**Uncrewed surveillance trimaran: product brief**

**Who needs it and why**
- A systems integrator will fit it out for one port authority that watches an exposed harbour approach.
- Crewed launches are costly to keep out, and their cameras shake in short seas.

**What it must do**
- Carry 250 kg of changeable mission payload on an open deck that drains itself.
- Give the camera a steady view, at least 3.5 m above the water. Its base has four screws on a 120 mm circle.
- House the integrator's two 19-inch cases (482.6 mm across the ears).
- Deliver 30 kW of propulsion from a 350 V supply.
- Run 40 minutes at full power with no engine, and patrol 48 hours at 20 kW on one filling.
- Right itself from 50° of heel, laden or empty.
- Be stopped by radio, or by anyone alongside.

**Site limits**
- Berth: length 9.5 m, beam 5.8 m, draught 3.4 m.
- Road: no wider than 2.5 m when broken down.
- Dry mass 3,650 kg. The quay crane lifts 5 t.

**Environment and rules**
- Afloat in salt water all year; hulls and equipment cases to IP67.
- COLREG lights for a power-driven vessel under 12 m.

**Business**
- Six vessels a year.
- Factory cost €480,000 without payload; tooling for the whole vessel under €40,000.
- We are a general marine builder with metal, composite, joinery, machining, paint and electrical shops, and the usual outside suppliers of castings, mouldings, rubber, electronics and marine equipment.

## Design

**A steady camera on a small vessel**

The camera decides the hull. A wave lifts a vessel through its waterplane. An ordinary centre hull at the berth's limit, 9.5 m by about 0.8 m, has some 5.3 m² of it, so 100 mm of water pushes with 1,025 × 9.81 × 5.3 × 0.1 = 5.3 kN. If I sink the buoyancy in a torpedo-shaped hull and let only two struts and two thin outriggers cut the surface, about 2.2 m² remains and the push falls to 2.2 kN. Two sunken hulls would also do this, but they need two drives, and the cost aim argues for one.

The price is softness: 100 kg sinks the vessel 44 mm. It must therefore carry water to trim with, one tank in the nose and one behind the fuel.

The lower hull is 750 mm across. Its batteries and pumps ride on sleds that enter from the ends. A sled 400 wide, with its underside 232 below the axis, has its corners at 306 mm radius, inside frames open to 315.

**Plate or moulds**

Composite shells would be lighter. For body, wings and lower hull, though, their moulds would eat the €40,000 for six vessels a year. I draw every large surface flat or curved one way, so that it can be cut and rolled from 5052-H32 aluminium: 4 mm for body, wings and struts, 5 mm for the lower hull. Only the nose, the tail cone and the bulb's ends are curved both ways; they are spun on three mandrels. Drawn tubes, the keel's post and the turned housings are 6061-T6.

**Keeping it upright**

So little waterplane gives little stiffness in pitch, and ballast must make up for it. In the bilge it would take no extra draught. In a bulb 1.5 m deeper, 919 kg of lead lowers the centre of gravity of 4,730 kg laden by 919 / 4,730 × 1.5 = 0.29 m. I use the depth and hang the bulb at 3.0 m.

Its post is a box 140 × 120 × 15. With the keel held out level, the 956 kg in the bulb act 1.445 m from the hull: 13.6 kN m over 229 cm³, or 59 MPa even if the keel's skin gave no help. Beside its welds the post yields at about 105, so it bears this once; fatigue from rolling must still be worked out. The lead is three solid castings, because shot fills only about two thirds of its room. They slide in cold before the bulb's ends are welded on. The bedding resin is poured last, since a weld would burn it.

**The roll load's way through the vessel**

If a sea buries one outrigger, about 0.57 m³ more goes under: 5.7 kN at 2.46 m, or 14 kN m. The struts carry this between body and keel. The forward strut's 20 mm spar stands under a solid 20 mm floor with four knees. The aft strut's head lies under five 8 mm frames.

A welded wing would be simplest, but 5.16 m can't go by road, so the wings come off at 0.9 m from the centreline. Each has two spars whose 60 mm thick tongues reach into the body, and four fitted M20 bolts hold each tongue. The aft tongue takes most of the load. All 5.7 kN, 2.1 m from the middle of the bolts, would give 12 kN m. At 204 mm radius that is 14.7 kN a bolt, and about 16 with the direct share: 67 MPa on the 12 mm frame, which yields at about 160.

**Propeller, rudder and fins**

At 1,000 rpm, 30 kW is 286 N m. A bought 3,000 rpm water-cooled motor and a 3:1 planetary reducer give it, less about 2% lost in the gears; reducer and coupling are rated for 450. The 40 mm shaft of 316 stainless steel sees 23 MPa in torsion where it is plain and about 70 at its keyways, against a shear yield of about 120. Opposed taper roller bearings take the thrust.

The rudder hangs from a pod in the race, where it works at low speed. With a pitch of 450 mm the race runs at 7.5 m/s. On 0.136 m² with a lift coefficient of 1.2 that is 4.7 kN. About 65 mm behind the stock this asks 305 N m; the drive gives 4.3 N m × 120 × 0.65 = 335. So small a margin rests on estimates, so the torque must be measured before release; if it falls short, more of the blade must go ahead of the stock. The drive's brake holds 4 × 120 = 480 N m. The same force, centred 226 mm out from the bearings, bends the 50 mm stock by 1.06 kN m, or about 87 MPa, against a yield of about 205.

Four fins damp pitch and roll. They meet slower water than the rudder, so the rudder's cartridge serves them too: one design but for its stop disc, thirty a year, turned from bar with no casting pattern. Fixed stabilisers at the tail work on when the fins are locked.

**Energy, leads and stopping**

Batteries alone would not last two days, and an engine alone isn't silent. I take six 5 kWh modules low in the lower hull and a 20 kW diesel generator under the deckhouse. A 430 l tank in the lower hull holds 350 kg of fuel.

The leads pass each strut in a conduit, 120 mm forward and 150 aft, sealed with transits. The battery room has a separate 60 mm pipe to a relief valve on the port side, and a cofferdam parts it from the fuel.

Two outside buttons, a radio stop and a watchdog act through two channels. They open the battery, drive and servo contactors and shut the fuel valves. Lights and bilge pumps stay on.

**Building it and getting back in**

The lower hull is welded first with its keel, then the struts, then the body on top. Actuators, sleds and stern drive are built on the bench. Nose and tail bolt on with 24 M10 screws each. Plugs and hoses are joined through four hatches in the lower hull, which are then closed and leak-tested. Wings, machinery, deckhouse, the wired mast and the handrails follow.

To draw a sled out, the fin cartridges beside it come out first. The stainless sea inlets, draught sensors and echo sounder in the lower hull sit in insulating bushes, and six anodes protect it.

**Against the brief**

- **Payload, 250 kg:** met: it sinks the vessel 110 mm, and the well has about 1.2 × 1.0 m of clear floor with four lashing eyes. Without it the vessel goes about 7° by the bow until the trim pumps have run, so it must be craned into a cradle for the change, with a railed platform at the well, 4 m up.
- **Self-draining deck:** to be tested. I estimate 20 s through two ports.
- **Steady view:** to be tested at sea.
- **Camera:** met. Its tilt axis is 3.96 m up, on four M8 threads at 120 mm.
- **19-inch cases:** met, one under each fore hatch: 482.6 mm passes the 528 inside its foam.
- **30 kW and 350 V:** met at the motor; about 29 kW reach the propeller. The generator covers only 20 kW, so full power lasts as long as the batteries help.
- **Silent running, 40 min:** to be tested. 30 kWh × 0.9 usable × 0.9 efficiency gives 49 min.
- **Patrol, 48 h:** to be tested. 350 kg at 0.27 kg/kWh and 20 kW gives 65 h. Electronics, fans and pumps take about 0.8 kW of the generator's 20. Must the motor alone have 20? Then the generator must be larger.
- **Righting from 50°:** to be tested. I estimate a positive lever to 60°, laden and empty.
- **Stopping:** provided as asked; the circuit is to be tested at launch.
- **Berth:** met, at 8.43 m long, 5.16 m wide and 3.0 m deep.
- **Road width:** met, at 1.8 m for the hull and 2.46 m for a wing with its tongues. With the mast and handrails off the hull still stands about 4.6 m tall, so it needs a special route.
- **Dry mass:** missed. I estimate 4,030 kg, 10% over; plate and ballast are the cause. The ballast must stay, so 380 kg would have to leave the plate, and I see no cheap way. Will the buyer take 4,030 kg?
- **Crane, 5 t:** met at launch, at about 4.26 t with the aft trim tank full. To be checked laden: 4.73 t leaves 270 kg for spreader and slings, and my estimate could be out by that much, so the vessel must be weighed at launch. Laden, each of the two main lugs bears 23 kN, or 59 MPa on its 26 × 15 mm eye.
- **IP67:** to be tested for hulls, cases and the generator's bay with its louvres shut. Every case not yet listed as IP67 must still be specified to it, among them the contactor box, converter, inverter, batteries and both 19-inch cases. Plain shutters would let water into the bay, so each louvre has one that seals to IP67: the fan's supply opens it, and a spring shuts it when the engine stops. The shut bay has no other air, so the control box opens the shutters before it starts the engine, and stops the engine if their supply fails. While the engine runs the bay isn't sealed, and that misses IP67. May the shutters stand open then?
- **Lights:** met in layout for the white light: two halves back to back, 1.7 m over the side lights, so the camera hides neither. Missed for the side lights: on the arch's sloping shoulders they tip up by 44°. Each needs a wedge to set it level, which isn't in the model yet.
- **Six a year, cost and tooling:** not costed; that must be done before release. Cut plate, one drive, five nearly equal actuators and bought sensors serve them.

Two weak spots remain. The vessel is tender in pitch: one person at the fuel filler trims it by an estimated 3.5°. The well's edge is only 0.29 m high, so a handrail with a middle bar stands on each side, 1 m over the well's floor, to keep that person from falling overboard. A push of 1 kN at its top, 0.69 m over the edge, bends its 40 × 4 mm square tube by 0.69 kN m over 6.3 cm³, or 109 MPa, even if one leg takes it all. Pulled inboard as hard, it bends by 0.73 kN m at its upper screw, where the holes leave 4.2 cm³: 174 MPa, against a yield of about 240. And how much it will roll isn't known, so the welds at the struts' heads must be searched for cracks at every docking. The lower hull hangs from them on the crane, so their size must first be worked out for 14 kN m at every wave.

To the buyer: the strut welds are still missed, as the model that follows gives them no size. That, the other open points above and your three answers hold up its release; the cradle and platform, which it lacks too, don't.

design.py (build123d, millimetres) builds the pieces and their assembly, and ends with product, the parts list, where each made piece names the folder of its shop programs. Part 1 of 7:

FILE: design.py
"""Uncrewed small-waterplane trimaran in welded aluminium: x to port, y aft from the bow, heights from the waterline."""

import math
from functools import cache

from build123d import *


DRAUGHT = 3000  # to the underside of the keel's bulb
SKIN = 4
WEB = 5  # frames and bulkheads
PAD = 12  # tapped pads, the aft strut's spar and feet
SPAR = 20  # of the wings and the forward strut
TRAY = 10
FLANGE = 20
GASKET, SHIM = 4, 3  # under water, rubber lies inside a metal shim that the screws clamp, and is squeezed by a quarter
FOAM, FOAM_GAP = 6, SKIN  # above water, closed-cell foam is squeezed by a third
WELD_GAP, BEDDING = 0.1, 0.1  # between a frame and its plating; the sealant under a lid
FAR, THROUGH = 9000, 1000
CLEAR = {3: 3.4, 4: 4.5, 5: 5.5, 6: 6.6, 8: 9, 10: 11, 12: 13.5, 16: 17.5, 20: 22}  # ISO 273
PITCH = {3: 0.5, 4: 0.7, 6: 1, 8: 1.25, 10: 1.5, 12: 1.75, 16: 2, 20: 1.5, 22: 1.5, 24: 2, 33: 2, 42: 2}  # from M20 on, the fine threads of fittings
EASY, FIT, SLIDE, TIGHT, PRESS = 0.1, 0.06, 0.03, 0.01, 0.04  # in a blade, on pilots, in hubs and bushes, under bearings, in seals
LEAD_IN = 0.5
ALONG_X, ALONG_Y, ALONG_Z = (1, 0, 0), (0, 1, 0), (0, 0, 1)

# A moulded surface is the inside of its plating: the corners (x, y, z, radius) of a profile, and the way it is drawn out.
# Centre body, port half
HALF_BREADTH, KEEL, DEADRISE, TIP, DECK, RIDGE = 710, 560, 0.36, 975, 1250, 1566
SIDE = (((-150, -290, TIP), (610, 1100, TIP, 2200), (HALF_BREADTH, 2900, TIP, 6000), (HALF_BREADTH, 7500, TIP), (-150, 7500, TIP)), (0, 0.74, 1))
BOTTOM = (((0, -320, 1250), (0, 160, 750, 500), (0, 855, KEEL, 1750), (0, 7500, KEEL), (0, 7500, 2500), (0, -320, 2500)), (1, 1.3, DEADRISE))
FOREDECK = (((0, -480, 300), (0, 375, RIDGE, 830), (0, 4500, RIDGE), (0, 4500, 300)), (1, 1.28, -0.37))
TRANSOM = (((0, -1000, 300), (0, 6980, 300), (0, 6170, 1700), (0, -1000, 1700)), ALONG_X)
FOREDECK_END, BODY_BUTT, FOLD = 2850, 3500, 6
FAIRING_TOP, FAIRING_KNEE, FAIRING_HALF, FAIRING_FRONT = 1545, 1295, 505, 6080
FAIRING = (((-HALF_BREADTH, 0, 1000), (HALF_BREADTH, 0, 1000), (HALF_BREADTH, 0, FAIRING_KNEE, FOLD), (FAIRING_HALF, 0, FAIRING_TOP, FOLD),
            (-FAIRING_HALF, 0, FAIRING_TOP, FOLD), (-HALF_BREADTH, 0, FAIRING_KNEE, FOLD)), ALONG_Y)
HOUSE_FRONT, HOUSE_BACK, HOUSE_HALF, HOUSE_BAND, HOUSE_TOP_HALF, HOUSE_TOP = 2870, 3810, 685, 1318, 482, 1556
HOUSE = (((-HOUSE_HALF, 0, 1000), (HOUSE_HALF, 0, 1000), (HOUSE_HALF, 0, HOUSE_BAND, FOLD), (HOUSE_TOP_HALF, 0, HOUSE_TOP, FOLD),
          (-HOUSE_TOP_HALF, 0, HOUSE_TOP, FOLD), (-HOUSE_HALF, 0, HOUSE_BAND, FOLD)), ALONG_Y)
DECK_TOP = DECK + SKIN
HOUSE_FOOT, HOUSE_MIDDLE = DECK_TOP + FOAM_GAP, (HOUSE_FRONT + HOUSE_BACK) / 2
COAMING_HEIGHT, COAMING_PLAY, HOUSE_SCREW_Z, HOUSE_SCREW_PITCH = 55, 0.3, 1286, 380  # tacked with the house standing over them
WELL_HALF, WELL_FLOOR = 645, 960
WELL = (((-WELL_HALF, 0, 1500), (-WELL_HALF, 0, WELL_FLOOR, FOLD), (WELL_HALF, 0, WELL_FLOOR, FOLD), (WELL_HALF, 0, 1500)), ALONG_Y)
FRAMES = (900, 1554, 2656, 3850, 5100, FAIRING_FRONT)  # their after faces
MAIN_FRAME, STRUT_FLOORS = 12, (1930, 2300)
WELL_FRAME, WELL_FRAMES = 8, (FRAMES[4], *range(5330, 5841, 170))  # they carry the aft strut's head in roll
KNEE_X, KNEE_LEG, KNEE_TOE, KNEE_THICK = 89, 120, 10, 8  # on both faces of the spar floor, over the forward strut's skin
STRINGER_X, STRINGER_FRONT, STRINGER_THICK, STRINGER_HIGH = (160, 380), 1850, 6, 50
STRINGER_LONG = FRAMES[5] - WEB - STRINGER_FRONT
TUNNEL_Z, TUNNEL, KEEL_LIMBER, DECK_WAY_Z = 635, (210, 60), 36, 1190  # the ways for cables and bilge water
HOSE_WAY, LEAD_WAY = (-350, 850), (250, 850)  # through the engine bulkhead
SLEEVE_D, SLEEVE_LONG, SLEEVE_OUT, TRANSIT_LONG, TRANSIT_FLANGE = 120, 50, 20, 45, 6
PIPE_D, PIPE_WALL = 50, 3
SCUPPER_WIDE, SCUPPER_HIGH, SCUPPER_CORNER = 250, 150, 8  # the well's freeing ports, through the transom
SCUPPERS = [(x, WELL_FLOOR + SCUPPER_HIGH / 2 - SKIN) for x in (400, -400)]  # level with the well's floor
FLAP, FLAP_TOP, FLAP_STRIP, FLAP_CLAMPED, FLAP_SCREWS = (280, 230), 130, 24, 3.5, (-110, 0, 110)
OUTLETS_Y, EXHAUST_Y, OUTLET_Z = (2340, 2420, 2500, 3110, 4850, 5260), 3720, 900  # the nose tank's vent and five bilge pumps, all to port
EXHAUST_THREAD, EXHAUST_STUB, EXHAUST_LOOP = 42, 50, 1490
AIR_PIPES, AIR_PIPE_HIGH = ((450, 3990), (560, 3990)), 450  # of the fuel tank and the aft trim tank; they stand clear of a flooded well
STERN_GLAND_AT, WELL_EYES = (-200, 885), ((560, 5200), (560, 5900))
HANDRAIL_Y, HANDRAIL_Z, HANDRAIL_BAR_Z, HANDRAIL_SCREWS_Z = (4435, 5585), (985, 1940), 1590, (1020, 1210)  # to the middle of the tube; the fuel filler lies between the legs
HANDRAIL_TUBE, HANDRAIL_WALL, HANDRAIL_BEND, HANDRAIL_ACCESS = 40, 4, 160, 18
LUG_X, LUG_FOOT, LUG_EYE_Z, LUG_WIDE, LUG_THICK, LUG_EYE = 560, 1000, 1285, 100, 15, 26
LOUVRE_AT, LOUVRE_SIZE, LOUVRE_BORE, LOUVRE_SCREWS = (250, 1440), (200, 55), 160, 160
FITTING_HOLE, FITTING_THREAD, BARB_D, BARB_BORE, BARB, HULL_FITTING, CABLE_HOLE = 22, 17, 16, 13, (-37, 30), 44, 20
FORE_HATCH_AT, FORE_HATCH, AFT_HATCH_Y, AFT_HATCH = (295, 2020), (510, 600), 4380, (776, 876)
HATCH_PULLS = ((-185, 20), (185, 20), (-130, -200))
STERN_HATCH_Z, STERN_HATCH = 980, (460, 460)
HATCH_COAMING, HATCH_TRUNK = 200, tuple(side + 20 for side in AFT_HATCH)  # the aft hatch stands so high over the well's floor
HATCH_LAND, HATCH_LAP, HATCH_RING, HATCH_PITCH, HATCH_THREAD = 20, 36, 15, 220, 9.5
BOW_EYE_Z, BOW_EYE_LONG, BOW_EYE_HIGH, BOW_EYE_MITRE, BOW_EYE_D = 880, 110, 52, 35, 20
STOP_BUTTON_AT = (6370, 1000)

# Wing and outrigger, port side
ROOT, WING_TOP, WING_BELLY, OUTRIGGER_X, STEM_Y, STERN_Y, SHEER_RADIUS = 900, 1228, 1050, 2455, 460, 3980, 80
WING_BUTTS = (1606, 2800)
BACK = (((0, 0, WING_TOP), (1265, 0, WING_TOP, 1700), (2700, 0, 625), (2700, 0, -800), (0, 0, -800)), ALONG_Y)
BELLY = (((0, 0, WING_BELLY), (1250, 0, WING_BELLY, 1960), (2600, 0, 550), (2600, 0, 1500), (0, 0, 1500)), ALONG_Y)
CHIN = (((100, 0, 1321), (1262, 0, 1383, 1545), (1978, 0, 1065, 5560), (2600, 0, 696), (2600, 0, 2500), (100, 0, 2500)), (0, 1, -0.2))
TRAILING_Y, TRAILING_RAKE = 3180, 0.33  # where the trailing edge would cross the centreline, and its sweep
TAIL = (tuple((x, TRAILING_Y + TRAILING_RAKE * x, *rest) for x, *rest in ((0, 1198), (1265, 1198, 1820), (2600, 634), (2600, 2000), (0, 2000))), (0, 1, 0.2))
PLANFORM = (((0, 0, 0), (2600, 0, 0), (2600, TRAILING_Y + TRAILING_RAKE * 2600, 0), (0, TRAILING_Y, 0)), ALONG_Z)
NOSE_TUBE_D, NOSE_TUBE_WALL, STEM_FOOT = 45, 3, (580, -664)
STUB_TUBE_END, WING_TUBE_START = ROOT + 1, ROOT + 3  # each tube runs through the cope of its rib
NOSE_LINE = ((200, 664, 1211), (960, 861, 1211, 250), (1303, 930, 1194, 1230), (1961, 886, 917, 1180), (OUTRIGGER_X, STEM_Y, 711, 110),
             (OUTRIGGER_X, *STEM_FOOT))
OUTER_SIDE = ((OUTRIGGER_X + 10, STEM_Y), (2568, WING_BUTTS[0]), (2576, WING_BUTTS[1]), (2562, STERN_Y))
INNER_SIDE = (((OUTRIGGER_X + 2, 330, 0), (2330, 1700, 0, 14000), (2345, 4200, 0), (2800, 4200, 0), (2800, 330, 0)), ALONG_Z)
SOLE = (((0, 0, -700), (0, 4200, -400), (0, 4200, 1500), (0, 0, 1500)), ALONG_X)  # deep enough to stay in the water when the vessel is light
TONGUE, DOUBLER_END, PACKER, PACKER_WIDE = 3 * SPAR, 1500, 6, 54  # a spar and two doublers; packers are picked to fill the gap to the frame
SPAR_Y = (FRAMES[1] + PACKER + TONGUE, FRAMES[2] - MAIN_FRAME - PACKER)  # their after faces
TONGUE_END, TONGUE_Z, TONGUE_PLAY = 120, (1062, 1216), 3
TRUNK_Y = dict(zip("ABCD", [y + off for y in SPAR_Y for off in (-TONGUE - TONGUE_PLAY - 1, TONGUE_PLAY + 1 + SKIN)]))  # after faces of the webs beside the tongues
MAST_DRAIN_AT, MAST_DRAIN_D = (860, 2300), 10  # what runs down inside a leg leaves under the stub
SPAR_BOLTS_X, SPAR_BOLTS_Z, FITTED_HOLE = (160, 560), (1098, 1180), 20  # reamed through frame and tongue with the wing drawn home
SPAR_BOLTS = [(x, z) for x in SPAR_BOLTS_X for z in SPAR_BOLTS_Z]
RIB_X, EDGE_RIB_X, NOSE_RIB_FRONT, TAIL_RIB_BACK = (1200, 1520, 1850, 2150), (1330, 1660, 1990), 960, 3540
BULKHEAD_Y = dict(zip("ABCDEFGHI", (1050, SPAR_Y[0], SPAR_Y[1], 3300, 1370, 1960, 2300, 2970, 3640)))
BELLY_EYE, DECK_PLATE_AT, DECK_PLATE_D, DECK_PLATE_HOLE = (1800, 1720), (1210, 3185), 220, 170
WING_EYES, WING_CLEAT, STUB_EYES, BOW_CLEAT, FAIRING_EYE = ((2462, 1320), (2490, 2560),
                                                            (2485, 3560)), (2273, 2590), ((765, 2545), (765, 2830)), (690, 1282), (6150, 1440)
TERMINAL_AT, TERMINAL_SIZE, TERMINAL_SCREWS, DECK_GLAND_AT = (1965, 2590), (490, 340), (-200, 140), (770, 3230)
PAD_SIZE, CLEAT_PAD_LONG, BOW_PAD, FITTING_PAD_D = 44, 116, (56, -215, 52), 64
CLEAT_SCREWS, CLEAT_BASE = (-38, 38), 7

# Struts
FORE_STRUT = (((0, 2470, 0), (112, 1985, 0, 900), (42, 1690, 0, 40), (-42, 1690, 0, 40), (-112, 1985, 0, 900)), (0, -0.1, 1))
STRUT_SEAM_Y, STRUT_SEAM = 2250, SKIN + 2 * WELD_GAP
AFT_STRUT_TAIL = 5920
AFT_STRUT = (((55, AFT_STRUT_TAIL, 0), (288, 4950, 0, 1900), (165, 4270, 0, 700), (34, 4000, 0, 40), (-34, 4000, 0, 40), (-165, 4270, 0, 700),
              (-288, 4950, 0, 1900), (-55, AFT_STRUT_TAIL, 0)), ALONG_Z)
TURTLE_BACK = (((-330, 4000, -2000), (330, 4000, -2000), (330, 4000, 335, 320), (-330, 4000, 335, 320)), (0, 1, 0.24))
FORE_CONDUIT, AFT_CONDUIT, CONDUIT_FOOT, CONDUIT_TOP, CONDUIT_WALL = (2070, 120), (5215, 150), -665, 660, 4  # y and diameter
STRUT_SPAR_Y = (STRUT_FLOORS[0], FRAMES[4])
STRUT_RIB_Z, STRUT_PIPE_WAY, STRUT_RIB_OPENING = range(-450, 351, 200), (4370, 80), (5540, 380, 100)  # the top rib lies aft of the spar only
STRUT_DRAIN = (5160, -30)  # at the aft strut's foot; its leak sensor is also its drain plug
GAS_RISER, GAS_PIPE_BEND, GAS_OUTLET_AT, GAS_STUB = (1850, 60), 120, (1640, 870), 35  # the battery room's vent: y and diameter; it leaves to port
# Pipes that rise from the tanks through the aft strut without a joint: diameter, wall, radius of the bends, and corners (y, z)
PIPE_FOOT, VENT_TOP = -656, 640
FILLER_PIPE = (PIPE_D, PIPE_WALL, 200, ((4490, PIPE_FOOT), (4490, -450), (5010, 250), (5010, 1180)))
FUEL_VENT = (BARB_D, 2, 65, ((4410, PIPE_FOOT), (4410, -420), (4960, 320), (4960, VENT_TOP)))
TRIM_VENT = (BARB_D, 2, 0, ((5062, PIPE_FOOT), (5062, VENT_TOP)))
STANDPIPES = (FILLER_PIPE, FUEL_VENT, TRIM_VENT)
# What passes each transit: how far to port (for the legs, fore and aft), how far aft or up, and its diameter
FORE_LANES = {"battery plus": (30, -4, 14), "battery minus": (30, 20, 14), "servo plus": (10, 8, 11), "servo minus": (10, 32, 11), "loom": (-12, 30, 12),
              "vent": (0, -34, 22), "bilge": (-34, -4, 22), "run": (30, -26, 7)}
AFT_LANES = {"cooling": (-42, -5, 34), "fuel": (-22, -50, 14), "servo plus": (2, -22, 12), "servo minus": (20, -40, 12), "inverter plus": (54, -2, 14),
             "inverter minus": (38, -20, 14), "loom": (20, 12, 14), "bilge": (-14, 45, 22), "engine": (40, 38, 8)}
TUNNEL_LANES = {"buttons": (-30, 19, 7), "middle loom": (-30, 0, 10), "aft loom": (-30, -19, 14), "bus plus": (-10, 0, 14), "bus minus": (-10, -19, 14),
                "servo plus": (10, 0, 11), "servo minus": (10, -19, 11), "run": (30, 19, 7), "battery plus": (30, 0, 14), "battery minus": (30, -19, 14)}
HOSE_LANES = {"cooling": (-15, 20, 34), "fuel": (25, -10, 14)}
LEAD_LANES = {"generator": (20, -8, 20), "control": (-20, -20, 8), "pump": (20, -34, 6), "fans": (-20, 30, 6), "engine": (15, 25, 8)}
LEG_LANES = {"sensor": (-32, 0, 6), "dome": (-16, 0, 6), "masthead": (0, 0, 6), "white light": (16, 0, 6), "light": (32, 0, 6)}

# Lower hull. From the bow: trim tank, batteries, cofferdam, fuel, trim tank, drive. The trim tanks make up for burnt fuel or for a payload left ashore.
HULL_R, HULL_SKIN, AXIS_Z = 375, 5, -1025
BARREL_FRONT, SHELL_LENGTH = 400, 1980
BARREL_BACK = BARREL_FRONT + 3 * SHELL_LENGTH
RING_Y, TANK_Y, RING_R, RING_FLOOR, LIMBER = (900, 1920, 2382, 2891, 3900, 4362, 5565, 5909), (3540, 4550, 5100), 315, 236, (352, 24)
COFFERDAM_Y, COFFERDAM_PORT = 3400, (90, -330)  # the after face of the batteries' bulkhead; its leak sensor, beside the keel's post
JOINT_BORE, JOINT_SEAL_D, JOINT_CIRCLE, JOINT_BOLTS, JOINT_THREAD = 660, 683, 706, 24, 12.5
END_R, NOSE_LENGTH, CONE_LENGTH = 333, 560, 795
NOSE = (((0, HULL_SKIN), (120, HULL_SKIN), (275, 215), (END_R, NOSE_LENGTH)), (65, 200))  # corners and radii of the inside
TAIL_CONE = (((96, HULL_SKIN), (124, HULL_SKIN), (END_R, CONE_LENGTH)), (11,))
NOSE_BASE, CONE_BASE = BARREL_FRONT - FLANGE - SHIM - PAD, BARREL_BACK + FLANGE + SHIM + PAD
FORE_FIN_Y, AFT_FIN_Y, BOSS_FACE = 570, 5730, 390
FILL_LONG, FILL_POCKET = 250, 20
HULL_HATCHES = ((640, 0), (2150, 75), (5320, 80), (6125, 0))  # y, and degrees from the top: at every plug, hose clamp and seacock
HULL_HATCH, HULL_HATCH_PITCH, HULL_HATCH_THREAD, HULL_LID, HULL_GASKET, HULL_HATCH_RIM = (380, 400), 120, 10.5, 6, 6, 8
SLED_HALF, RAIL_HIGH, RAIL_WIDE, RAIL_WALL = 200, 20, 35, 4
SLED_Z, RAIL_BACK = AXIS_Z - RING_FLOOR + RAIL_WALL, SLED_HALF + 3 + RAIL_WALL
BATTERY_SLED, MOTOR_SLED = (570, 3380), (5280, 6305)
SLED_LOCK = (SLED_HALF - 17, 40)  # the locking screws: off the centreline, and in from the open end
ANODES = [(y, degrees) for y in (1250, 4800) for degrees in (-60, 60)]  # y, and degrees from the top
DRAUGHT_SENSORS, SOUNDER = ((780, 60), (5320, -60)), (780, 180)  # the sounder looks straight down
FORE_SEAM_TURN = -20  # degrees from the bottom: the fore shell's seam passes beside the sounder's boss
SEA_INLETS = ((665, 120), (5375, -120), (5620, -120), (6095, 120), (6095, -120))  # trim pumps, generator, and the cooling set's way in and out
INLET_THREAD, INLET_BORE, INLET_LONG, SEACOCK_D, SEACOCK_LONG, SEACOCK_THREAD = 33, 25, 48, 56, 60, 30
HULL_BOSS_D, HULL_BOSS_FACE, BUSH_WALL, BUSH_FLANGE, BUSH_LONG = 80, HULL_R + 5, 2.5, 2, 9.5  # each fitting clamps a flat, welded boss between two insulating bushes
SEACOCK_FACE, SENSOR_END = HULL_BOSS_FACE - FLANGE - BUSH_FLANGE, HULL_BOSS_FACE + BUSH_FLANGE - HULL_FITTING
NOSE_PORTS = {"water": (40, -295), "level": (-40, -295), "vent": (0, 295)}  # off the axis
TANK_PORTS = {"water": (-75, -330), "level": (-25, -330), "fuel level": (25, -330), "fuel": (75, -330)}  # under the fuel's port lies a sump of 6 litres
FUEL_PIPE_D, FUEL_PIPE_WALL, FUEL_PIPE_LONG = 30, 4, TANK_Y[2] - PAD - TANK_Y[1]
FUEL_COCK_D, FUEL_COCK_LONG, FUEL_COCK_TIP, FUEL_BARB_D = 40, 70, 92, 8

# Keel. Struts and outriggers give little waterplane, so the ballast hangs deep to stiffen the vessel in pitch.
POST_WIDE, POST_LONG, POST_WALL, POST_CORNER = 140, 120, 15, 20
POST_Y = COFFERDAM_Y + POST_LONG / 2
KEEL_POST = (tuple((i * POST_WIDE / 2, POST_Y + j * POST_LONG / 2, 0, POST_CORNER) for i, j in ((-1, -1), (1, -1), (1, 1), (-1, 1))), ALONG_Z)
KEEL_NOSE, KEEL_TAIL, KEEL_RIB_Z = 3200, 4100, range(-2560, -1559, 200)
KEEL_FOIL = (((0, KEEL_TAIL, 0), (94, POST_Y, 0, 900), (44, KEEL_NOSE, 0, 40), (-44, KEEL_NOSE, 0, 40), (-94, POST_Y, 0, 900)), ALONG_Z)
BULB_R, BULB_Y, BULB_END_LONG = 155, (3140, 4240), 300  # the ends of its tube trim the laden vessel level
BULB_END = (((0, HULL_SKIN), (40, HULL_SKIN), (120, 120), (BULB_R - HULL_SKIN, BULB_END_LONG)), (30, 150))
BULB_Z = BULB_R - DRAUGHT
POST_FOOT, POST_HEAD = BULB_Z - 90, AXIS_Z + 200
POST_VENT = 10  # lets the air out from under the bulb's crown
BALLAST_D, BALLAST_TIP_D, BALLAST_CONE, MIDDLE_BALLAST_LONG = 288, 200, 200, 430
BALLAST_BARREL = POST_Y - POST_LONG / 2 - BULB_Y[0]
RUNNERS, RUNNER_ARC, RUNNER_PLAY, RUNNER_RAMP, RUNNER_SETBACK = 4, 6, 3, (5, 25), 40  # they end short of the heat of the bulb's end seams
LEAD_DENSITY = 11.34e-3  # g/mm3

# Tail. Fixed stabilisers keep the vessel steady in pitch with its fins locked; the rudder hangs from a pod in the propeller's race.
STABILISER_TAIL, STABILISER_TIP, STABILISER_SKIN, STABILISER_SPAR = 7130, 800, 3, 8
STABILISER = (((0, STABILISER_TAIL, AXIS_Z), (0, 6800, AXIS_Z + 48, 500), (0, 6650, AXIS_Z + 24, 24), (0, 6650, AXIS_Z - 24, 24), (0, 6800, AXIS_Z - 48, 500)), ALONG_X)
TAIL_FRAME_Y, TAIL_FRAME, TAIL_FRAME_WAY, CONE_WAY_Y, TAIL_ANODE_Y = 6805, 15, (155, 60), 6870, 6900
RUDDER_Y, RUDDER_FACE, POD_FLOOR, POD_TOP, POD_NOSE, POD_TAIL, POD_WAY = 7780, -735, -720, -345, 7580, 8230, 30
POD = (((0, POD_TAIL, 0), (156, 7790, 0, 300), (60, POD_NOSE, 0, 65), (-60, POD_NOSE, 0, 65), (-156, 7790, 0, 300)), ALONG_Z)
ARM_D, ARM_Z, ARM_SLOPE = 160, -540, 0.36
POD_SKIN, POD_CAP, GUIDE_WALL, GUIDE_BEND, GUIDE_IN, TAIL_EARTH_AT = 8, 8, 2.5, 75, 8, (0, -125)

# Mast
MAST_FOOT = WING_TOP + SKIN + PAD
FOOT_X, FOOT_Y, FOOT_WAY, FOOT_WAY_SIZE, FOOT_WAY_Z = (685, 830), (1630, 2410), (742, 2020), (26, 80), 1120
FOOT_BOLTS = [(745, 1660), *((802, y) for y in range(1720, 2361, 160))]
ARCH_TOP, ARCH_SOFFIT, ARCH_MIDDLE, COLUMN_WAY_Y, CROSSTREE_Z, COLUMN_TOP = 2200, 2138, 2100, 2250, 2945, 3636
ARCH_WEB = (610, 8)  # under the column's front
ARCH_OUTSIDE = (((-768, 0, 1200), (768, 0, 1200), (665, 0, 1865, 40), (340, 0, ARCH_TOP, 40), (-340, 0, ARCH_TOP, 40), (-665, 0, 1865, 40)), ALONG_Y)
ARCH_INSIDE = (((-728, 0, 1200), (728, 0, 1200), (626, 0, 1850, 40), (325, 0, ARCH_SOFFIT, 40), (-325, 0, ARCH_SOFFIT, 40), (-626, 0, 1850, 40)), ALONG_Y)
ARCH_EDGES = (((0, 1700, 1200), (0, 1885, 1950, 60), (0, 1625, 2095, 40), (0, 1660, 2260), (0, 2490, 2260), (0, 2390, 1865, 200), (0, 2325, 1200)), ALONG_X)
COLUMN_BASE, COLUMN_HEAD, COLUMN_CORNER = (182, 2000, 2462), (100, 2345, 2640), 32  # half width, front, back
DOME_AT, CROSSTREE_HALF, CROSSTREE_PLATE = (545, 2340), 815, 8
DOME_BOLTS, GNSS_X, DOME_WAY_Z, HAND_HOLE = 150, 765, CROSSTREE_Z - 20, (215, 80)
CROSSTREE_BELLY = (tuple((140, DOME_AT[1] + y, CROSSTREE_Z + z, *r) for y, z, *r in ((-250, 30), (-120, -50, 80), (120, -50, 80), (250, 30))), (1, 0, 0.064))
RADAR_Y, SHELF_Z, SHELF_FRONT, RADAR_BOLTS = 1885, 2722, 1690, 110
SHELF_BELLY = (((-215, 2130, SHELF_Z + 45), (-85, 2130, SHELF_Z - 85, 40), (85, 2130, SHELF_Z - 85, 40), (215, 2130, SHELF_Z + 45)), (0, 1, -0.15))
PANEL_Z, PANEL_ARM, PANEL_ARM_SIZE, PANEL_ARM_CORNER, PANEL_BOLTS = 2365, 215, 120, 8, 190
CAMERA_Y, RISER_D, RISER_HEIGHT, RISER_WALL, CAMERA_CIRCLE = 2465, 204, 62, 14, 120
SIDE_LIGHT_AT, SMALL_BOX_AT, RISER_EYE_TURNS = (2350, 1950), (2500, 3395), (160,)
WHITE_LIGHT_TURNS = (-90, 90)  # the two halves of the all-round light of COLREG Rule 23(d), on the camera's riser
WHITE_LIGHT_BASE, WHITE_LIGHT_LENS, WHITE_LIGHT_STUD = (28, 8), (24, 30), 16  # base and lens: diameter, and how far each stands out
DOME_D, DOME_HEIGHT, DOME_TILT_Z, RADOME_D, RADOME_HEIGHT, PANEL_SIZE = 350, 347, 175, 400, 178, (315, 340, 62)
CAMERA_DRUM, CAMERA_ARM_X, CAMERA_TILT_Z, CAMERA_HEAD = (80, 70, 136), (44, 98), 250, (132, 166, 166)  # the drum: diameter, bottom, top
CAMERA_HEAD_X = -36
CASE_SEAM, ARM_SEAM_Z, HEAD_COVER, PANEL_BEZEL = 2, 232, 20, 8  # the grooves where the shells of camera and panel meet
CAMERA_WINDOWS = ((36, 60), (-38, 46))  # over the tilt axis, and across
WING_CABLE = ((1640, 2620), (1500, 2680), (1360, 2770), (1220, 2880), (1080, 2990), (940, 3100))

# Fin and rudder actuators. Their z = 0 is the face of the boss, and z rises toward the sea.
BOSS_D, BOSS_BORE, BOSS_LONG, BOSS_CIRCLE, BOSS_SCREWS = 230, 190, 45, 210, 8
HEAD_FLANGE, PILOT_END, O_RING_D, O_RING_CORD, O_RING_Z, O_RING_GROOVE = 14, -22, 179, 7, -11, 8.3
PILOT_PLAY = 0.8  # for what a boss shrinks in welding; the O-ring stays squeezed by 15 to 27 %
CAN_D, CAN_BORE, HEAD_SHOULDER, HEAD_END, HEAD_NOSE = 175, 160, -72, -78, 21
STOCK_D, STOCK_TIP, STOCK_FLANGE_D, STOCK_FLANGE, STOCK_END, CUP_FACE, STOCK_SPIGOT = 50, 146, 78, -91, -106, -112, -118
STOCK_BEARING, HEAD_WAIST = (80, 20, 20, 15.5), 72  # 32010: outside, width, cone, cup
STOCK_COLLAR_D, STOCK_COLLAR_LONG, SHRINK_FIT = 60, 24, 0.05
STOCK_SEAL_D, STOCK_SEAL_WIDE, SEAL_Z = 85, 8, 4
BRAKE_GROOVE = (13.4, -264.1, -263)  # DIN 471: diameter, from, to
ENCODER_D, ENCODER_BORE, ENCODER_Z, READER_X, READER_SCREWS = 96, 72, -80, -66, 28
STOP_R, STOP_PIN, STOP_PIN_LONG, STOP_DISC_D, STOP_PLAY, FIN_RANGE, RUDDER_RANGE, OVERRUN = 58, 16, 70, 128, 0.3, 20, 35, 3
RATIO, SPLINE_D, SPLINE_FRONT, SPLINE_BACK, TIE_CIRCLE, CUP_CIRCLE, CUP_BORE, CUP_BOSS = 120, 155, -143.3, -162.3, 140, 54, 32, 9.6  # strain wave set 45
CUP_BOSS_D, WAVE_BORE, WAVE_END = 72, 19, -170.5
FRONT_BEARING, REAR_BEARING = (20, 27, 42, 12), (15, 21.4, 35, 11)  # 6004 and 6202: bore, inner ring, outside, width
FRONT_BEARING_Z, REAR_BEARING_Z = -186, -240
STATOR_D, STATOR_BORE, ROTOR_BORE, STACK_FRONT, STACK_BACK = 115, 87, 72, -194.5, -219.5  # frameless motor 115 x 25
MOTOR_LEADS_X, MOTOR_LEAD_Y = (-18, -6, 6, 18), 49  # three phases, and the Hall sensors
HOUSING_END, SHIELD_RIM, SHIELD_BACK, COVER_BORE, COVER_FLOOR, COVER_END = -231, -237, -243, 163, -307, -313
BRAKE_D, BRAKE_LONG, BRAKE_CIRCLE, BRAKE_BORE, BRAKE_SHOULDER, ROTOR_SHAFT_END = 87, 42.3, 72, 14, -245, -266
DRIVER_SIZE, DRIVER_SCREWS, DRIVER_PLUG_D, DRIVER_PLUG, DRIVER_LEAD_Z = (70, 50, 16), 56, 24, -337, -327
SPLINE_PILOT, SPACER_SEAT, SHIELD_PILOT, ROTOR_SHAFT_NOSE, KEY_PLAY = 4, 12, 2, SPLINE_FRONT - 0.2, 0.3
BOSS_THREAD, TIE_THREAD, READER_THREAD, WAVE_THREAD, CUP_THREAD, BLADE_THREAD, STOP_PIN_HOLE = 20, 18, 10, 13, 17.5, 28, (STOP_PIN - 0.03, 36)
# A key: width, height, length, the height of its seat over the axis, and where its middle lies along it (DIN 6885 A)
BLADE_KEY, WAVE_KEY, BRAKE_KEY = (14, 9, 63, 16, 93), (6, 6, 20, 6, -157), (5, 5, 14, 4, -254)
BLADE_SKIN, BLADE_RIB, BLADE_RIB_Z = 2, 6, (50, 144, 424)
HUB_D, HUB_END_D, HUB_FOOT, HUB_SHOULDER, HUB_END, HUB_CAP = 70, 62, 26, 115, 150, (56, 15)  # the hub sits on a taper 1:10
BLADE_TUBE_D, BLADE_TUBE_WALL, BLADE_WASHER, BLADE_PLUG = 40, 3, 3, 20
BLADE_TUBE_FOOT = HUB_END + HUB_CAP[1]
BLADE_ROOT, BLADE_TIP, BLADE_SLOPES, BLADE_RADII = (50, -110, 327, 20), (430, -30, 250, 20), (0.21, 0.14), (18, 200)  # z, nose, tail, half the nose's width

# Stern drive. Its z = 0 is the face of the tail's boss, and z rises aft.
STERN_Y_FACE, DRIVE_D, DRIVE_RATIO = CONE_BASE + CONE_LENGTH + BOSS_LONG, 186, 3
TUBE_FRONT, TUBE_D, TUBE_END, TUBE_END_D, TUBE_CIRCLE = -145, 150, 138, 96, 115
SHAFT_D, SHAFT_FRONT, COLLAR_D, COLLAR = 40, -212, 50, (-119.75, -79.75)
TAPER_START, TAPER, TAPER_LONG, NUT_THREAD, NUT_THREAD_LONG, RELIEF = 145, 1 / 10, 100, 24, 34, (21, 5)  # shaft end ISO 4566 for a 40 shaft
TAPER_END, SHAFT_END = TAPER_START + TAPER_LONG, TAPER_START + TAPER_LONG + NUT_THREAD_LONG
THRUST_SIZE = THRUST_D, THRUST_WIDE, CONE_WIDE, _ = 80, 19.75, 18, 16  # 30208: outside, width, cone, cup
THRUST_SHIM, END_PLAY, WATER_FILM = 1, 0.04, 0.2  # the shim is picked to leave this play
SEAL_D, SEAL_WIDE = 72, 7
FACE_SEAL_D, FACE_SEAL_Z, WATER_BEARING_D, WATER_BEARING_Z, WATER_INLET_Z = 58, -14, 55, 38, 26
BELL_FRONT, BELL_BORE, BELL_WALL, BELL_CIRCLE, COUPLING_D, COUPLING, COUPLING_SCREW_Z = -300, 140, 12, 165, 95, (-288, -162), -188
BELL_THREAD, REDUCER_THREAD, SPINNER_THREAD, WATER_INLET_D, KEY_WAY_D, WEEP_D, WEEP_Z = 21, 18, 20, 10, 14, 8, -40
REDUCER_FRONT, REDUCER_FLANGE, MOTOR_FRONT = -480, 15, -890
GREASE_THREAD, GREASE_RUN_OUT = 10, 22  # its drill goes on into the room between the thrust bearings
PROPELLER_D, PROPELLER_PITCH, PROPELLER_HUB_D, PROPELLER_HUB = 550, 450, 92, (TAPER_START, TAPER_END + 2)
SPINNER_END, SPINNER_TIP_D, SPANNER_HOLE, LOCK_WASHER = 320, 26, (8, 10), 2
SHAFT_KEY, REDUCER_KEY, MOTOR_KEY, PROPELLER_KEY = (12, 8, 45, 15, -187), (12, 8, 45, 15, -263), (10, 8, 40, 11, -448), (12, 8, 80, 12.5, TAPER_START + TAPER_LONG / 2)

# Machinery: the width, length and height of each case, and where the cases stand (x, y, turn)
EAR, EAR_THICK = 24, 6
STRUM, STRUM_X, STRUMS_Y = (50, 28, 30), 80, (2350, 2780, 5000)
CASES = {"Battery module": (260, 400, 360), "Inverter": (260, 300, 110), "Cooling set": (240, 150, 120), "Trim pump": (90, 150, 110),
         "Bilge pump": (80, 90, 100), "Junction box": (140, 100, 70), "Control box": (482.6 - 2 * EAR, 300, 177), "Power box": (482.6 - 2 * EAR, 300, 177),
         "Inertial unit": (90, 90, 50), "Stop box": (160, 100, 55), "Extinguisher": (340, 110, 120), "Contactor box": (260, 280, 190),
         "Converter": (180, 240, 90), "Backup battery": (170, 330, 220), "Servo contactors": (140, 100, 90), "Fuel pump": (90, 150, 110),
         "Strainer": (100, 110, 130), "Fuel filter": (100, 100, 220), "Waterlock": (160, 130, 200), "Battery switch": (220, 140, 150),
         "Aerosol extinguisher": (80, 76, 150), "Gas detector": (70, 60, 60), "Battery isolator": (70, 60, 75)}
BATTERY_Y = range(1060, 3161, 420)
SWITCH_SHELF_X, SWITCH_SHELF_HALF, SWITCH_SHELF_Z, SWITCH_X = 249, 89, AXIS_Z - 150, 240  # beside the middle modules, just inside their hatch
STANDING = {"Battery sled": [("Trim pump", 80, SEA_INLETS[0][0], 0), ("Bilge pump", -90, 690, 0), ("Junction box", 0, 800, 0),
                             *[("Battery module", 0, y, 0) for y in BATTERY_Y]],
            "Switch shelf": [("Aerosol extinguisher", SWITCH_X, 1968, 0), ("Gas detector", SWITCH_X, 2330, 0), ("Battery switch", SWITCH_X, HULL_HATCHES[1][0], 90)],
            "Motor sled": [("Trim pump", -80, SEA_INLETS[1][0], 0), ("Fuel pump", 80, SEA_INLETS[1][0], 0), ("Strainer", -80, SEA_INLETS[2][0], 0),
                           ("Inverter", 0, 5840, 0), ("Cooling set", 0, SEA_INLETS[3][0], 0),
                           ("Bilge pump", -100, 6250, 0), ("Junction box", 70, 6250, 0)],
            "Electronics tray": [("Control box", *FORE_HATCH_AT, 90), ("Power box", -FORE_HATCH_AT[0], FORE_HATCH_AT[1], 90), ("Inertial unit", 0, 1700, 0),
                                 ("Stop box", 0, 2520, 0), ("Bilge pump", 300, OUTLETS_Y[2], 0)],
            "Generator bed": [("Extinguisher", 0, 2960, 0), ("Bilge pump", 300, 2960, 0), ("Fuel filter", -190, EXHAUST_Y, 0), ("Waterlock", 0, EXHAUST_Y, 0)],
            "Power tray": [("Bilge pump", -150, OUTLETS_Y[4], 0), ("Junction box", 165, OUTLETS_Y[4], 0), ("Contactor box", 0, 4200, 0),
                           ("Converter", -160, 4490, 0), ("Servo contactors", -160, 4690, 0), ("Backup battery", 165, 4590, 0),
                           ("Battery isolator", 165, 4385, 0)]}
GENERATOR_Y, GENERATOR_FEET, BUFFER_HIGH, SKID, EARTH_AT = 3330, (660, 500), 50, 10, (150, 3720)
BOARD_SIZE, BOARD_THICK, BOARD_Z, BOARD_SCREWS, BOARD_PLUGS_X, BOARD_CABLE, LID_SCREWS = (130, 76), 1.6, 12, (120, 66), (-48, -30, 10, 40), 7, (146, 86)
BOARD_ENTRIES_X = (*BOARD_PLUGS_X, BOARD_PLUGS_X[-1] + 10)  # two leads leave the last plug
BOARD_HOLES = [*[(i * BOARD_SCREWS[0] / 2, j * BOARD_SCREWS[1] / 2) for i in (-1, 1) for j in (-1, 1)], (-12.5, -BOARD_SCREWS[1] / 2)]  # the fifth backs the terminals

# ---------------------------------------------------------------- Moulded forms and plating


@cache
def zone(x=(-FAR, FAR), y=(-FAR, FAR), z=(-FAR, FAR)):
    return Solid.make_box(x[1] - x[0], y[1] - y[0], z[1] - z[0], Plane((x[0], y[0], z[0])))


@cache
def prism(surface, grow=0):
    """The solid behind a moulded surface, grown or shrunk all round."""
    corners, along = surface
    plane = Plane((0, 0, 0), z_dir=along)
    spots = [plane.to_local_coords(Vector(corner[:3])) for corner in corners]
    with BuildPart() as body:
        with BuildSketch(plane) as profile:
            with BuildLine():
                Polyline([(spot.X, spot.Y) for spot in spots], close=True)
            make_face()
            for spot, corner in zip(spots, corners):
                if len(corner) > 3:
                    fillet(profile.vertices().sort_by_distance((spot.X, spot.Y, 0))[0], corner[3])
            if grow:
                offset(amount=grow, kind=Kind.INTERSECTION)
        extrude(amount=FAR, both=True)
    return body.part.solid()


def common(*solids, less=()):
    """The main body of what lies in all the solids and in none of less."""
    form = solids[0]
    for solid in solids[1:]:
        form = Compound((form & solid).solids())
    for solid in less:
        form = Compound((form - solid).solids())
    return form.solids().sort_by(SortBy.VOLUME)[-1]


def plating(form, surface, *within, less=(), thickness=SKIN):
    """One plate: the faces of a form that lie on a surface, thickened outward, so that its edges are square to the sheet."""
    def lies_on(face):
        spots = [face.center()] if face.geom_type == GeomType.PLANE else [face.position_at(*uv) for uv in ((0.4, 0.5), (0.6, 0.4), (0.5, 0.6))]
        return all(surface.shell().distance_to(spot) < 0.001 for spot in (*spots, *face.outer_wire().vertices()))

    faces = common(form, *within, less=less).faces().filter_by(lies_on)
    with BuildPart() as plate:
        add(Solid.thicken(Shell(faces), thickness).fix())
    return plate.part


def web(form, plane, thickness=WEB):
    """The outline of a frame that stands on a plane and fits the form with both of its faces."""
    near, far = (p.to_local_coords(Sketch((form & Face.make_rect(2 * FAR, 2 * FAR, p)).faces())) for p in (plane, plane.offset(thickness)))
    return Sketch((near & far).faces())


def flat_of(form, plane, thickness):
    with BuildPart() as plate:
        with BuildSketch(plane):
            add(web(form, plane, thickness))
        extrude(amount=thickness)
    return plate.part


def station(y):
    """The plane across the vessel at y: x to port, z up, facing forward."""
    return Plane.XZ.offset(-y)


def seat(form, start, way):
    """The plane that touches a form where a line from outside first meets it."""
    point, normal = min(form.find_intersection_points(Axis(start, way)), key=lambda hit: (hit[0] - Vector(start)).length)
    across = Vector(ALONG_Y).cross(normal) if abs(normal.Y) < 0.9 else Vector(ALONG_X)
    return Plane(point, x_dir=across, z_dir=normal)


def from_above(form, x, y):
    return seat(form, (x, y, FAR), (0, 0, -1))


def from_port(form, y, z):
    return seat(form, (FAR, y, z), (-1, 0, 0))


def level(plane):
    """The same seat with a horizontal x."""
    return Plane(plane.origin, Vector(ALONG_Z).cross(plane.z_dir), plane.z_dir)


def punch(plane, d, reach=25):
    """What a round hole takes out of a form."""
    return Solid.make_cylinder(d / 2, 2 * reach, plane.offset(-reach))


def slab(plane, width, length, reach=25):
    """What a square-cornered opening takes out of a form."""
    return Solid.make_box(width, length, 2 * reach, Plane(plane.from_local_coords((-width / 2, -length / 2, -reach)), plane.x_dir, plane.z_dir))


def other_hand(piece):
    with BuildPart() as twin:
        add(mirror(piece, Plane.YZ, mode=Mode.PRIVATE))
    return twin.part


def to_starboard(plane):
    """The same seat on the other side."""
    origin, x, z = (Vector(-v.X, v.Y, v.Z) for v in (plane.origin, plane.x_dir, plane.z_dir))
    return Plane(origin, x, z)


def both(*seats):
    return [plane for port in seats for plane in (port, to_starboard(port))]


def beside(plane, *offsets):
    """Seats along a seat's own x."""
    return [plane.shift_origin(plane.from_local_coords((x, 0, 0))) for x in offsets]


def port_and_starboard(plate):
    """A flat plate where it is drawn, and turned over onto the other side."""
    middle = Plane(plate.center(CenterOf.MASS), z_dir=plate.faces().sort_by(SortBy.AREA)[-1].normal_at())
    return [AFLOAT * plate, AFLOAT * to_starboard(middle).location * Rot(180, 0, 0) * middle.location.inverse() * plate]


AFLOAT = Pos(0, 0, DRAUGHT)
PORT = zone(x=(0, FAR))


@cache
def half_body(grow=0):
    """The port half of the centre body, under the foredeck and the deck."""
    hull = common(PORT, prism(SIDE, grow), prism(BOTTOM, grow), prism(TRANSOM, grow))
    return common(hull, less=[zone(y=(FOREDECK_END + grow, FAR), z=(DECK + grow, FAR)), zone(y=(-FAR, FOREDECK_END + grow)) - prism(FOREDECK, grow)])


@cache
def whole_body(grow=0):
    return (half_body(grow) + half_body(grow).mirror(Plane.YZ)).solid()


@cache
def fairing_form():
    return common(prism(FAIRING), prism(TRANSOM), zone(y=(FAIRING_FRONT, FAR), z=(DECK_TOP, FAR)))


@cache
def house_form():
    return common(prism(HOUSE), zone(y=(HOUSE_FRONT, HOUSE_BACK), z=(HOUSE_FOOT, FAR)))


@cache
def nose_line():
    """The centre line of the round leading edge, from the centre body along the wing and down the stem."""
    with BuildLine() as line:
        FilletPolyline([corner[:3] for corner in NOSE_LINE], radius=[corner[3] for corner in NOSE_LINE[1:-1]])
    return line.wire()


def nose_at(x):
    """The plane across the straight first length of the leading edge."""
    start, end = (Vector(corner[:3]) for corner in NOSE_LINE[:2])
    return Plane(start + (end - start) * (x - start.X) / (end.X - start.X), x_dir=ALONG_Z, z_dir=end - start)


@cache
def nose_room():
    """The room that the leading edge takes, and what lies ahead of its centre line."""
    stem = (nose_line() % 1).normalized()
    with BuildPart() as room:
        with BuildSketch(nose_at(NOSE_LINE[0][0])):
            Circle(NOSE_TUBE_D / 2 + WELD_GAP)
        sweep(path=nose_line())
    line = [tuple(edge @ (k / 6)) for edge in nose_line().order_edges()[:-1] for k in range(1 if edge.geom_type == GeomType.LINE else 6)]
    ahead = (*line, NOSE_LINE[-1], (2800, *STEM_FOOT), (2800, 0, 0), (line[0][0], 0, 0))
    return room.part.solid(), prism((ahead, tuple(stem)))


@cache
def under_back(bay, grow=0):
    """What lies under the wing's top and inside the outrigger's outer side in one of three bays, with the rounded sheer."""
    a, b = (Vector(*point) for point in OUTER_SIDE[bay:bay + 2])
    a, b = a - (b - a) * 0.2, b + (b - a) * 0.2
    side = (((0, a.Y, 0), tuple(a), tuple(b), (0, b.Y, 0)), ALONG_Z)
    with BuildPart() as form:
        add(common(prism(BACK, grow), prism(side, grow)))
        fillet(form.edges().filter_by(lambda e: e.center().X > 2400 and e.center().Z > 500).sort_by(SortBy.LENGTH)[-1], SHEER_RADIUS + grow)
    return form.part.solid()


def bay_zone(bay):
    return zone(y=(0, *WING_BUTTS, STERN_Y)[bay:bay + 2])

@cache
def wing_form(grow=0):
    """The wing from the centre body to the outrigger's inner side."""
    return common(prism(BACK, grow), prism(BELLY, grow), prism(CHIN, grow), prism(TAIL, grow), prism(PLANFORM, grow), zone(x=(210, 2430)),
                  less=[prism(INNER_SIDE, SKIN + WELD_GAP)])


@cache
def stub_form(lift=SKIN):
    """The part of the wing that belongs to the centre body; it clears the plating with both faces of its own."""
    plated = half_body(SKIN + WELD_GAP)
    return common(wing_form(), zone(x=(0, ROOT - FOAM_GAP)), less=[plated, Pos(0, 0, lift) * plated, *nose_room()])


@cache
def outer_wing_form():
    return common(wing_form(), zone(x=(ROOT, FAR)), less=nose_room())


@cache
def outrigger_form(bay, grow=0):
    return common(under_back(bay, grow), prism(INNER_SIDE, grow), prism(SOLE, grow), zone(y=(0, STERN_Y)))


@cache
def outrigger_whole():
    """The outrigger without the sheer's rounding where its inner side doesn't reach it."""
    outer = (((0, STEM_Y, 0), *((x, y, 0) for x, y in OUTER_SIDE), (0, STERN_Y, 0)), ALONG_Z)
    tube, ahead = nose_room()
    ahead_of_stem = prism(((NOSE_LINE[-2][:3], NOSE_LINE[-1], (0, 0, -800), (0, 0, 711)), ALONG_X))
    return common(prism(BACK), prism(INNER_SIDE), prism(SOLE), prism(outer), less=[tube, ahead & zone(z=(200, FAR)), ahead_of_stem])


def on_hull(y, degrees=0, radius=HULL_R):
    """A seat on the lower hull, so many degrees to port of its top; its x points aft."""
    out = Vector(math.sin(math.radians(degrees)), 0, math.cos(math.radians(degrees)))
    return Plane(Vector(0, y, AXIS_Z) + out * radius, x_dir=ALONG_Y, z_dir=out)


def hull_station(y):
    return Plane((0, y, AXIS_Z), x_dir=ALONG_X, z_dir=(0, -1, 0))


@cache
def barrel(radius, seam_side=-1):
    return Solid.make_cylinder(radius, FAR, Plane((0, 0, AXIS_Z), x_dir=(0, 0, seam_side), z_dir=ALONG_Y))


@cache
def arch_form():
    return common(prism(ARCH_OUTSIDE), prism(ARCH_EDGES), zone(z=(MAST_FOOT, FAR)), less=[prism(ARCH_INSIDE)])


def tapered(lower, upper, radii):
    """A solid between two outlines with parallel sides, its slanted corners rounded."""
    sides = [(a, b, d, c) for a, b, c, d in zip(lower, lower[1:] + lower[:1], upper, upper[1:] + upper[:1])]
    form = Solid(Shell([Face(Wire.make_polygon(corners)) for corners in (lower[::-1], upper, *sides)]))
    for low, high, radius in zip(lower, upper, radii):
        if radius:
            form = form.fillet(radius, [form.edges().sort_by_distance((Vector(low) + Vector(high)) / 2)[0]])
    return form.solid()


@cache
def column_form(grow=0):
    ends, leans = [], [(head - base) / (COLUMN_TOP - ARCH_TOP) for base, head in zip(COLUMN_BASE, COLUMN_HEAD)]
    for z in (ARCH_TOP - 100, COLUMN_TOP + 100):
        half, front, back = (base + lean * (z - ARCH_TOP) + outward * grow * math.hypot(1, lean) for base, lean, outward in zip(COLUMN_BASE, leans, (1, -1, 1)))
        ends.append([(half, front, z), (half, back, z), (-half, back, z), (-half, front, z)])
    return tapered(*ends, [COLUMN_CORNER + grow] * 4)


# Seats of the fittings, on the inside of the port plating
WING_EYE_SEATS = [from_above(prism(BACK), *at) for at in WING_EYES]
WING_CLEAT_SEAT = from_above(prism(BACK), *WING_CLEAT)
STUB_EYE_SEATS = [from_above(prism(BACK), *at) for at in STUB_EYES]
BOW_CLEAT_SEAT = level(from_port(prism(SIDE), *BOW_CLEAT))
FAIRING_EYE_SEAT = from_port(prism(FAIRING), *FAIRING_EYE)
STOP_BUTTON_SEAT = from_port(prism(SIDE), *STOP_BUTTON_AT)
SIDE_LIGHT_SEAT = from_port(prism(ARCH_OUTSIDE), *SIDE_LIGHT_AT)
FORE_HATCH_SEAT = from_above(prism(FOREDECK), *FORE_HATCH_AT)
AFT_HATCH_SEAT = Plane((0, AFT_HATCH_Y, WELL_FLOOR + HATCH_COAMING))
WELL_EYE_SEATS = [Plane((*at, WELL_FLOOR - SKIN)) for at in WELL_EYES]  # the payload is lashed to these
HANDRAIL_SEATS = [Plane((WELL_HALF + SKIN, y, z), x_dir=ALONG_Y, z_dir=(-1, 0, 0)) for y in HANDRAIL_Y for z in HANDRAIL_SCREWS_Z]
AIR_PIPE_SEATS = [Plane((*at, WELL_FLOOR)) for at in AIR_PIPES]
*OUTLET_SEATS, EXHAUST_SEAT = (from_port(prism(SIDE), y, OUTLET_Z) for y in (*OUTLETS_Y, EXHAUST_Y))
GAS_OUTLET_SEAT = from_port(prism(SIDE), *GAS_OUTLET_AT)
STERN_HATCH_SEAT = level(seat(prism(TRANSOM), (0, FAR, STERN_HATCH_Z), (0, -1, 0)))
LOUVRE_SEATS = both(Plane((LOUVRE_AT[0], HOUSE_BACK, LOUVRE_AT[1]), x_dir=ALONG_X, z_dir=ALONG_Y))
BELLY_EYE_SEAT = seat(prism(BELLY), (*BELLY_EYE, -FAR), ALONG_Z)
DECK_PLATE_SEAT = from_above(prism(BACK), *DECK_PLATE_AT)
LEG_WAY_SEAT, DECK_WAY_SEAT = from_port(prism(SIDE), FOOT_WAY[1], FOOT_WAY_Z), from_port(prism(SIDE), DECK_GLAND_AT[1], DECK_WAY_Z)
SMALL_BOX_SEAT = to_starboard(from_port(column_form(), *SMALL_BOX_AT))
DOME_WAY_SEAT = from_port(column_form(), DOME_AT[1], DOME_WAY_Z)
PANEL_SEAT = seat(column_form(), (0, 0, PANEL_Z), ALONG_Y)
TERMINAL_SEAT = to_starboard(from_above(prism(BACK), *TERMINAL_AT))
TERMINAL_PAD_SEATS = beside(TERMINAL_SEAT, *TERMINAL_SCREWS)
DECK_GLAND_SEAT = to_starboard(from_above(prism(BACK), *DECK_GLAND_AT))


# ---------------------------------------------------------------- Centre body

AHEAD, ASTERN = zone(y=(-FAR, BODY_BUTT)), zone(y=(BODY_BUTT, FAR))


def conduit_room(conduit):
    return punch(Plane((0, conduit[0], KEEL)), conduit[1] + SLIDE, 60)


def stud_holes(*seats):
    return [punch(plane, CLEAR[10]) for plane in seats]


def cleat_holes(plane):
    return [punch(screw, CLEAR[12]) for screw in beside(plane, *CLEAT_SCREWS)]


def tongue_rooms():
    return [zone((TONGUE_END, ROOT + 50), (y - TONGUE - TONGUE_PLAY, y + TONGUE_PLAY), (TONGUE_Z[0] - TONGUE_PLAY, TONGUE_Z[1] + TONGUE_PLAY)) for y in SPAR_Y]


def hatch_holes(plane, size):
    """The plating is the land that the lid is screwed down on; the foam lies inside it."""
    screws = [punch(Plane(plane.location * place), CLEAR[6]) for place in hatch_screws(size)]
    return [slab(plane, size[0] - 2 * HATCH_LAND, size[1] - 2 * HATCH_LAND), *screws]


@cache
def make_fore_bottom_port():
    return plating(half_body(), prism(BOTTOM), AHEAD, less=[conduit_room(FORE_CONDUIT), conduit_room(GAS_RISER)])


def make_fore_bottom_starboard():
    return other_hand(make_fore_bottom_port())


def make_aft_bottom():
    pipes = [AFT_CONDUIT, *[(corners[-1][0], d) for d, _, _, corners in STANDPIPES]]
    return plating(half_body(), prism(BOTTOM), ASTERN, less=[conduit_room(pipe) for pipe in pipes])


def fore_side(*ways):
    return plating(half_body(), prism(SIDE), AHEAD, less=[*tongue_rooms(), punch(LEG_WAY_SEAT, SLEEVE_D + EASY), *cleat_holes(BOW_CLEAT_SEAT), *ways])


def outlet_holes():
    return [punch(EXHAUST_SEAT, EXHAUST_THREAD + 1), *[punch(plane, FITTING_HOLE) for plane in OUTLET_SEATS]]


def make_fore_side_port():
    return fore_side(*outlet_holes(), punch(GAS_OUTLET_SEAT, GAS_RISER[1] + EASY))


def make_fore_side_starboard():
    return other_hand(fore_side(punch(DECK_WAY_SEAT, FITTING_HOLE)))


def aft_side(*outlets):
    return plating(half_body(), prism(SIDE), ASTERN, less=[punch(STOP_BUTTON_SEAT, FITTING_HOLE + 1), *outlets])


def make_aft_side():
    return other_hand(aft_side())


def make_outlet_side():
    return aft_side(*outlet_holes())


@cache
def make_foredeck_port():
    return plating(half_body(), prism(FOREDECK), less=hatch_holes(FORE_HATCH_SEAT, FORE_HATCH))


def make_foredeck_starboard():
    return other_hand(make_foredeck_port())


def make_foredeck_end():
    return plating(whole_body(), zone(y=(-FAR, FOREDECK_END)), zone(z=(DECK_TOP, FAR)))


def make_deck():
    house = zone((TRAY - HOUSE_HALF + 5, HOUSE_HALF - TRAY - 5), (HOUSE_FRONT + TRAY + 5, HOUSE_BACK - TRAY - 5), (DECK - 20, FAR))
    well = zone((-WELL_HALF, WELL_HALF), (FRAMES[3], FRAMES[5] - WEB), (DECK - 20, FAR))
    return plating(whole_body(), zone(z=(-FAR, DECK)), less=[house, well])


def make_well():
    hatchway = slab(AFT_HATCH_SEAT.offset(-HATCH_COAMING), *AFT_HATCH)
    holes = [hatchway, *[punch(plane, FITTING_HOLE) for plane in AIR_PIPE_SEATS], *stud_holes(*both(*WELL_EYE_SEATS, *HANDRAIL_SEATS)),
             punch(Plane((0, FILLER_PIPE[3][-1][0], WELL_FLOOR)), PIPE_D + EASY)]
    return plating(prism(WELL), prism(WELL), zone(y=(FRAMES[3], FRAMES[5] - WEB), z=(0, DECK)), less=holes)


def pipe_end(at):
    """Where a level pipe meets the inside of the transom."""
    return seat(prism(TRANSOM), (at[0], FAR, at[1]), (0, -1, 0))


def scupper_ways():
    return [slab(station(FRAMES[5]).shift_origin((x, FRAMES[5], z)), SCUPPER_WIDE - 2 * SKIN, SCUPPER_HIGH - 2 * SKIN, THROUGH) for x, z in SCUPPERS]


def make_transom():
    screws = [punch(plane, CLEAR[6]) for plane in FLAP_SCREW_SEATS]
    return plating(whole_body(), prism(TRANSOM), less=[*scupper_ways(), *screws, *hatch_holes(STERN_HATCH_SEAT, STERN_HATCH)])


def make_stern_fairing():
    return plating(fairing_form(), prism(FAIRING), less=stud_holes(FAIRING_EYE_SEAT, to_starboard(FAIRING_EYE_SEAT)))


def make_fairing_front():
    return plating(fairing_form(), zone(y=(FAIRING_FRONT, FAR)))


def make_fairing_back():
    return plating(fairing_form(), prism(TRANSOM))


def stringer_foot(x):
    return KEEL + DEADRISE * (x + STRINGER_THICK / 2) + WELD_GAP


def body_frame(y, thickness=WEB, opening=None, holes=(), bolts=False, within=(), less=()):
    """opening: width, sill and head of the way through; holes: (x, z, diameter) for cables, hoses and pipes."""
    form = common(whole_body(-WELD_GAP), *within, less=less)
    with BuildPart() as frame:
        with BuildSketch(station(y)):
            add(web(form, station(y), thickness))
            if opening:
                width, sill, head = opening
                with Locations((0, (sill + head) / 2)):
                    RectangleRounded(width, head - sill, 60, mode=Mode.SUBTRACT)
            for x, z, d in holes:
                with Locations((x, z)):
                    Circle(d / 2, mode=Mode.SUBTRACT)
            if bolts:
                with Locations([(side * x, z) for x, z in SPAR_BOLTS for side in (1, -1)]):
                    Circle(FITTED_HOLE / 2, mode=Mode.SUBTRACT)
            if opening or y in STRUT_FLOORS:
                with Locations((0, KEEL)):
                    Circle(KEEL_LIMBER / 2, mode=Mode.SUBTRACT)
            if y == STRUT_FLOORS[1]:
                with Locations((0, TUNNEL_Z)):
                    SlotOverall(*TUNNEL, mode=Mode.SUBTRACT)
            if FRAMES[1] < y < FRAMES[5]:
                with Locations([(side * x, stringer_foot(x) + STRINGER_HIGH + WELD_GAP) for x in STRINGER_X for side in (1, -1)]):
                    Rectangle(STRINGER_THICK + 2 * WELD_GAP, 2 * STRINGER_HIGH, align=(Align.CENTER, Align.MAX), mode=Mode.SUBTRACT)
        extrude(amount=thickness)
    return frame.part


def make_collision_bulkhead():
    return body_frame(FRAMES[0])


def make_fore_main_frame():
    return body_frame(FRAMES[1], MAIN_FRAME, (620, 780, 1020), bolts=True)


def make_aft_main_frame():
    """Shuts the electronics off from the generator's bay."""
    return body_frame(FRAMES[2], MAIN_FRAME, holes=[(0, TUNNEL_Z, SLEEVE_D + EASY), (0, DECK_WAY_Z, 20)], bolts=True)  # M20 x 1.5


def strut_floor(y, thickness):
    """Carries the forward strut into the stringers and the tray."""
    half = STRINGER_X[1] - STRINGER_THICK / 2 - WELD_GAP
    return body_frame(y, thickness, within=[zone(x=(-half, half), z=(0, stringer_foot(STRINGER_X[1]) + STRINGER_HIGH - WELD_GAP))])


def make_spar_floor():
    """Stands over the strut's spar and takes its moment in roll; no cable passes it, so it is solid."""
    return strut_floor(STRUT_FLOORS[0], SPAR)


def make_strut_floor():
    return strut_floor(STRUT_FLOORS[1], MAIN_FRAME)


KNEE_PLACES = [Pos(side * KNEE_X, y, KEEL + DEADRISE * KNEE_X + WELD_GAP) * Rot(0, -side * math.degrees(math.atan(DEADRISE)), 0) * Rot(0, 0, turn)
               for y, turn in ((STRUT_FLOORS[0] + WELD_GAP, 0), (STRUT_FLOORS[0] - SPAR - WELD_GAP, 180)) for side in (1, -1)]
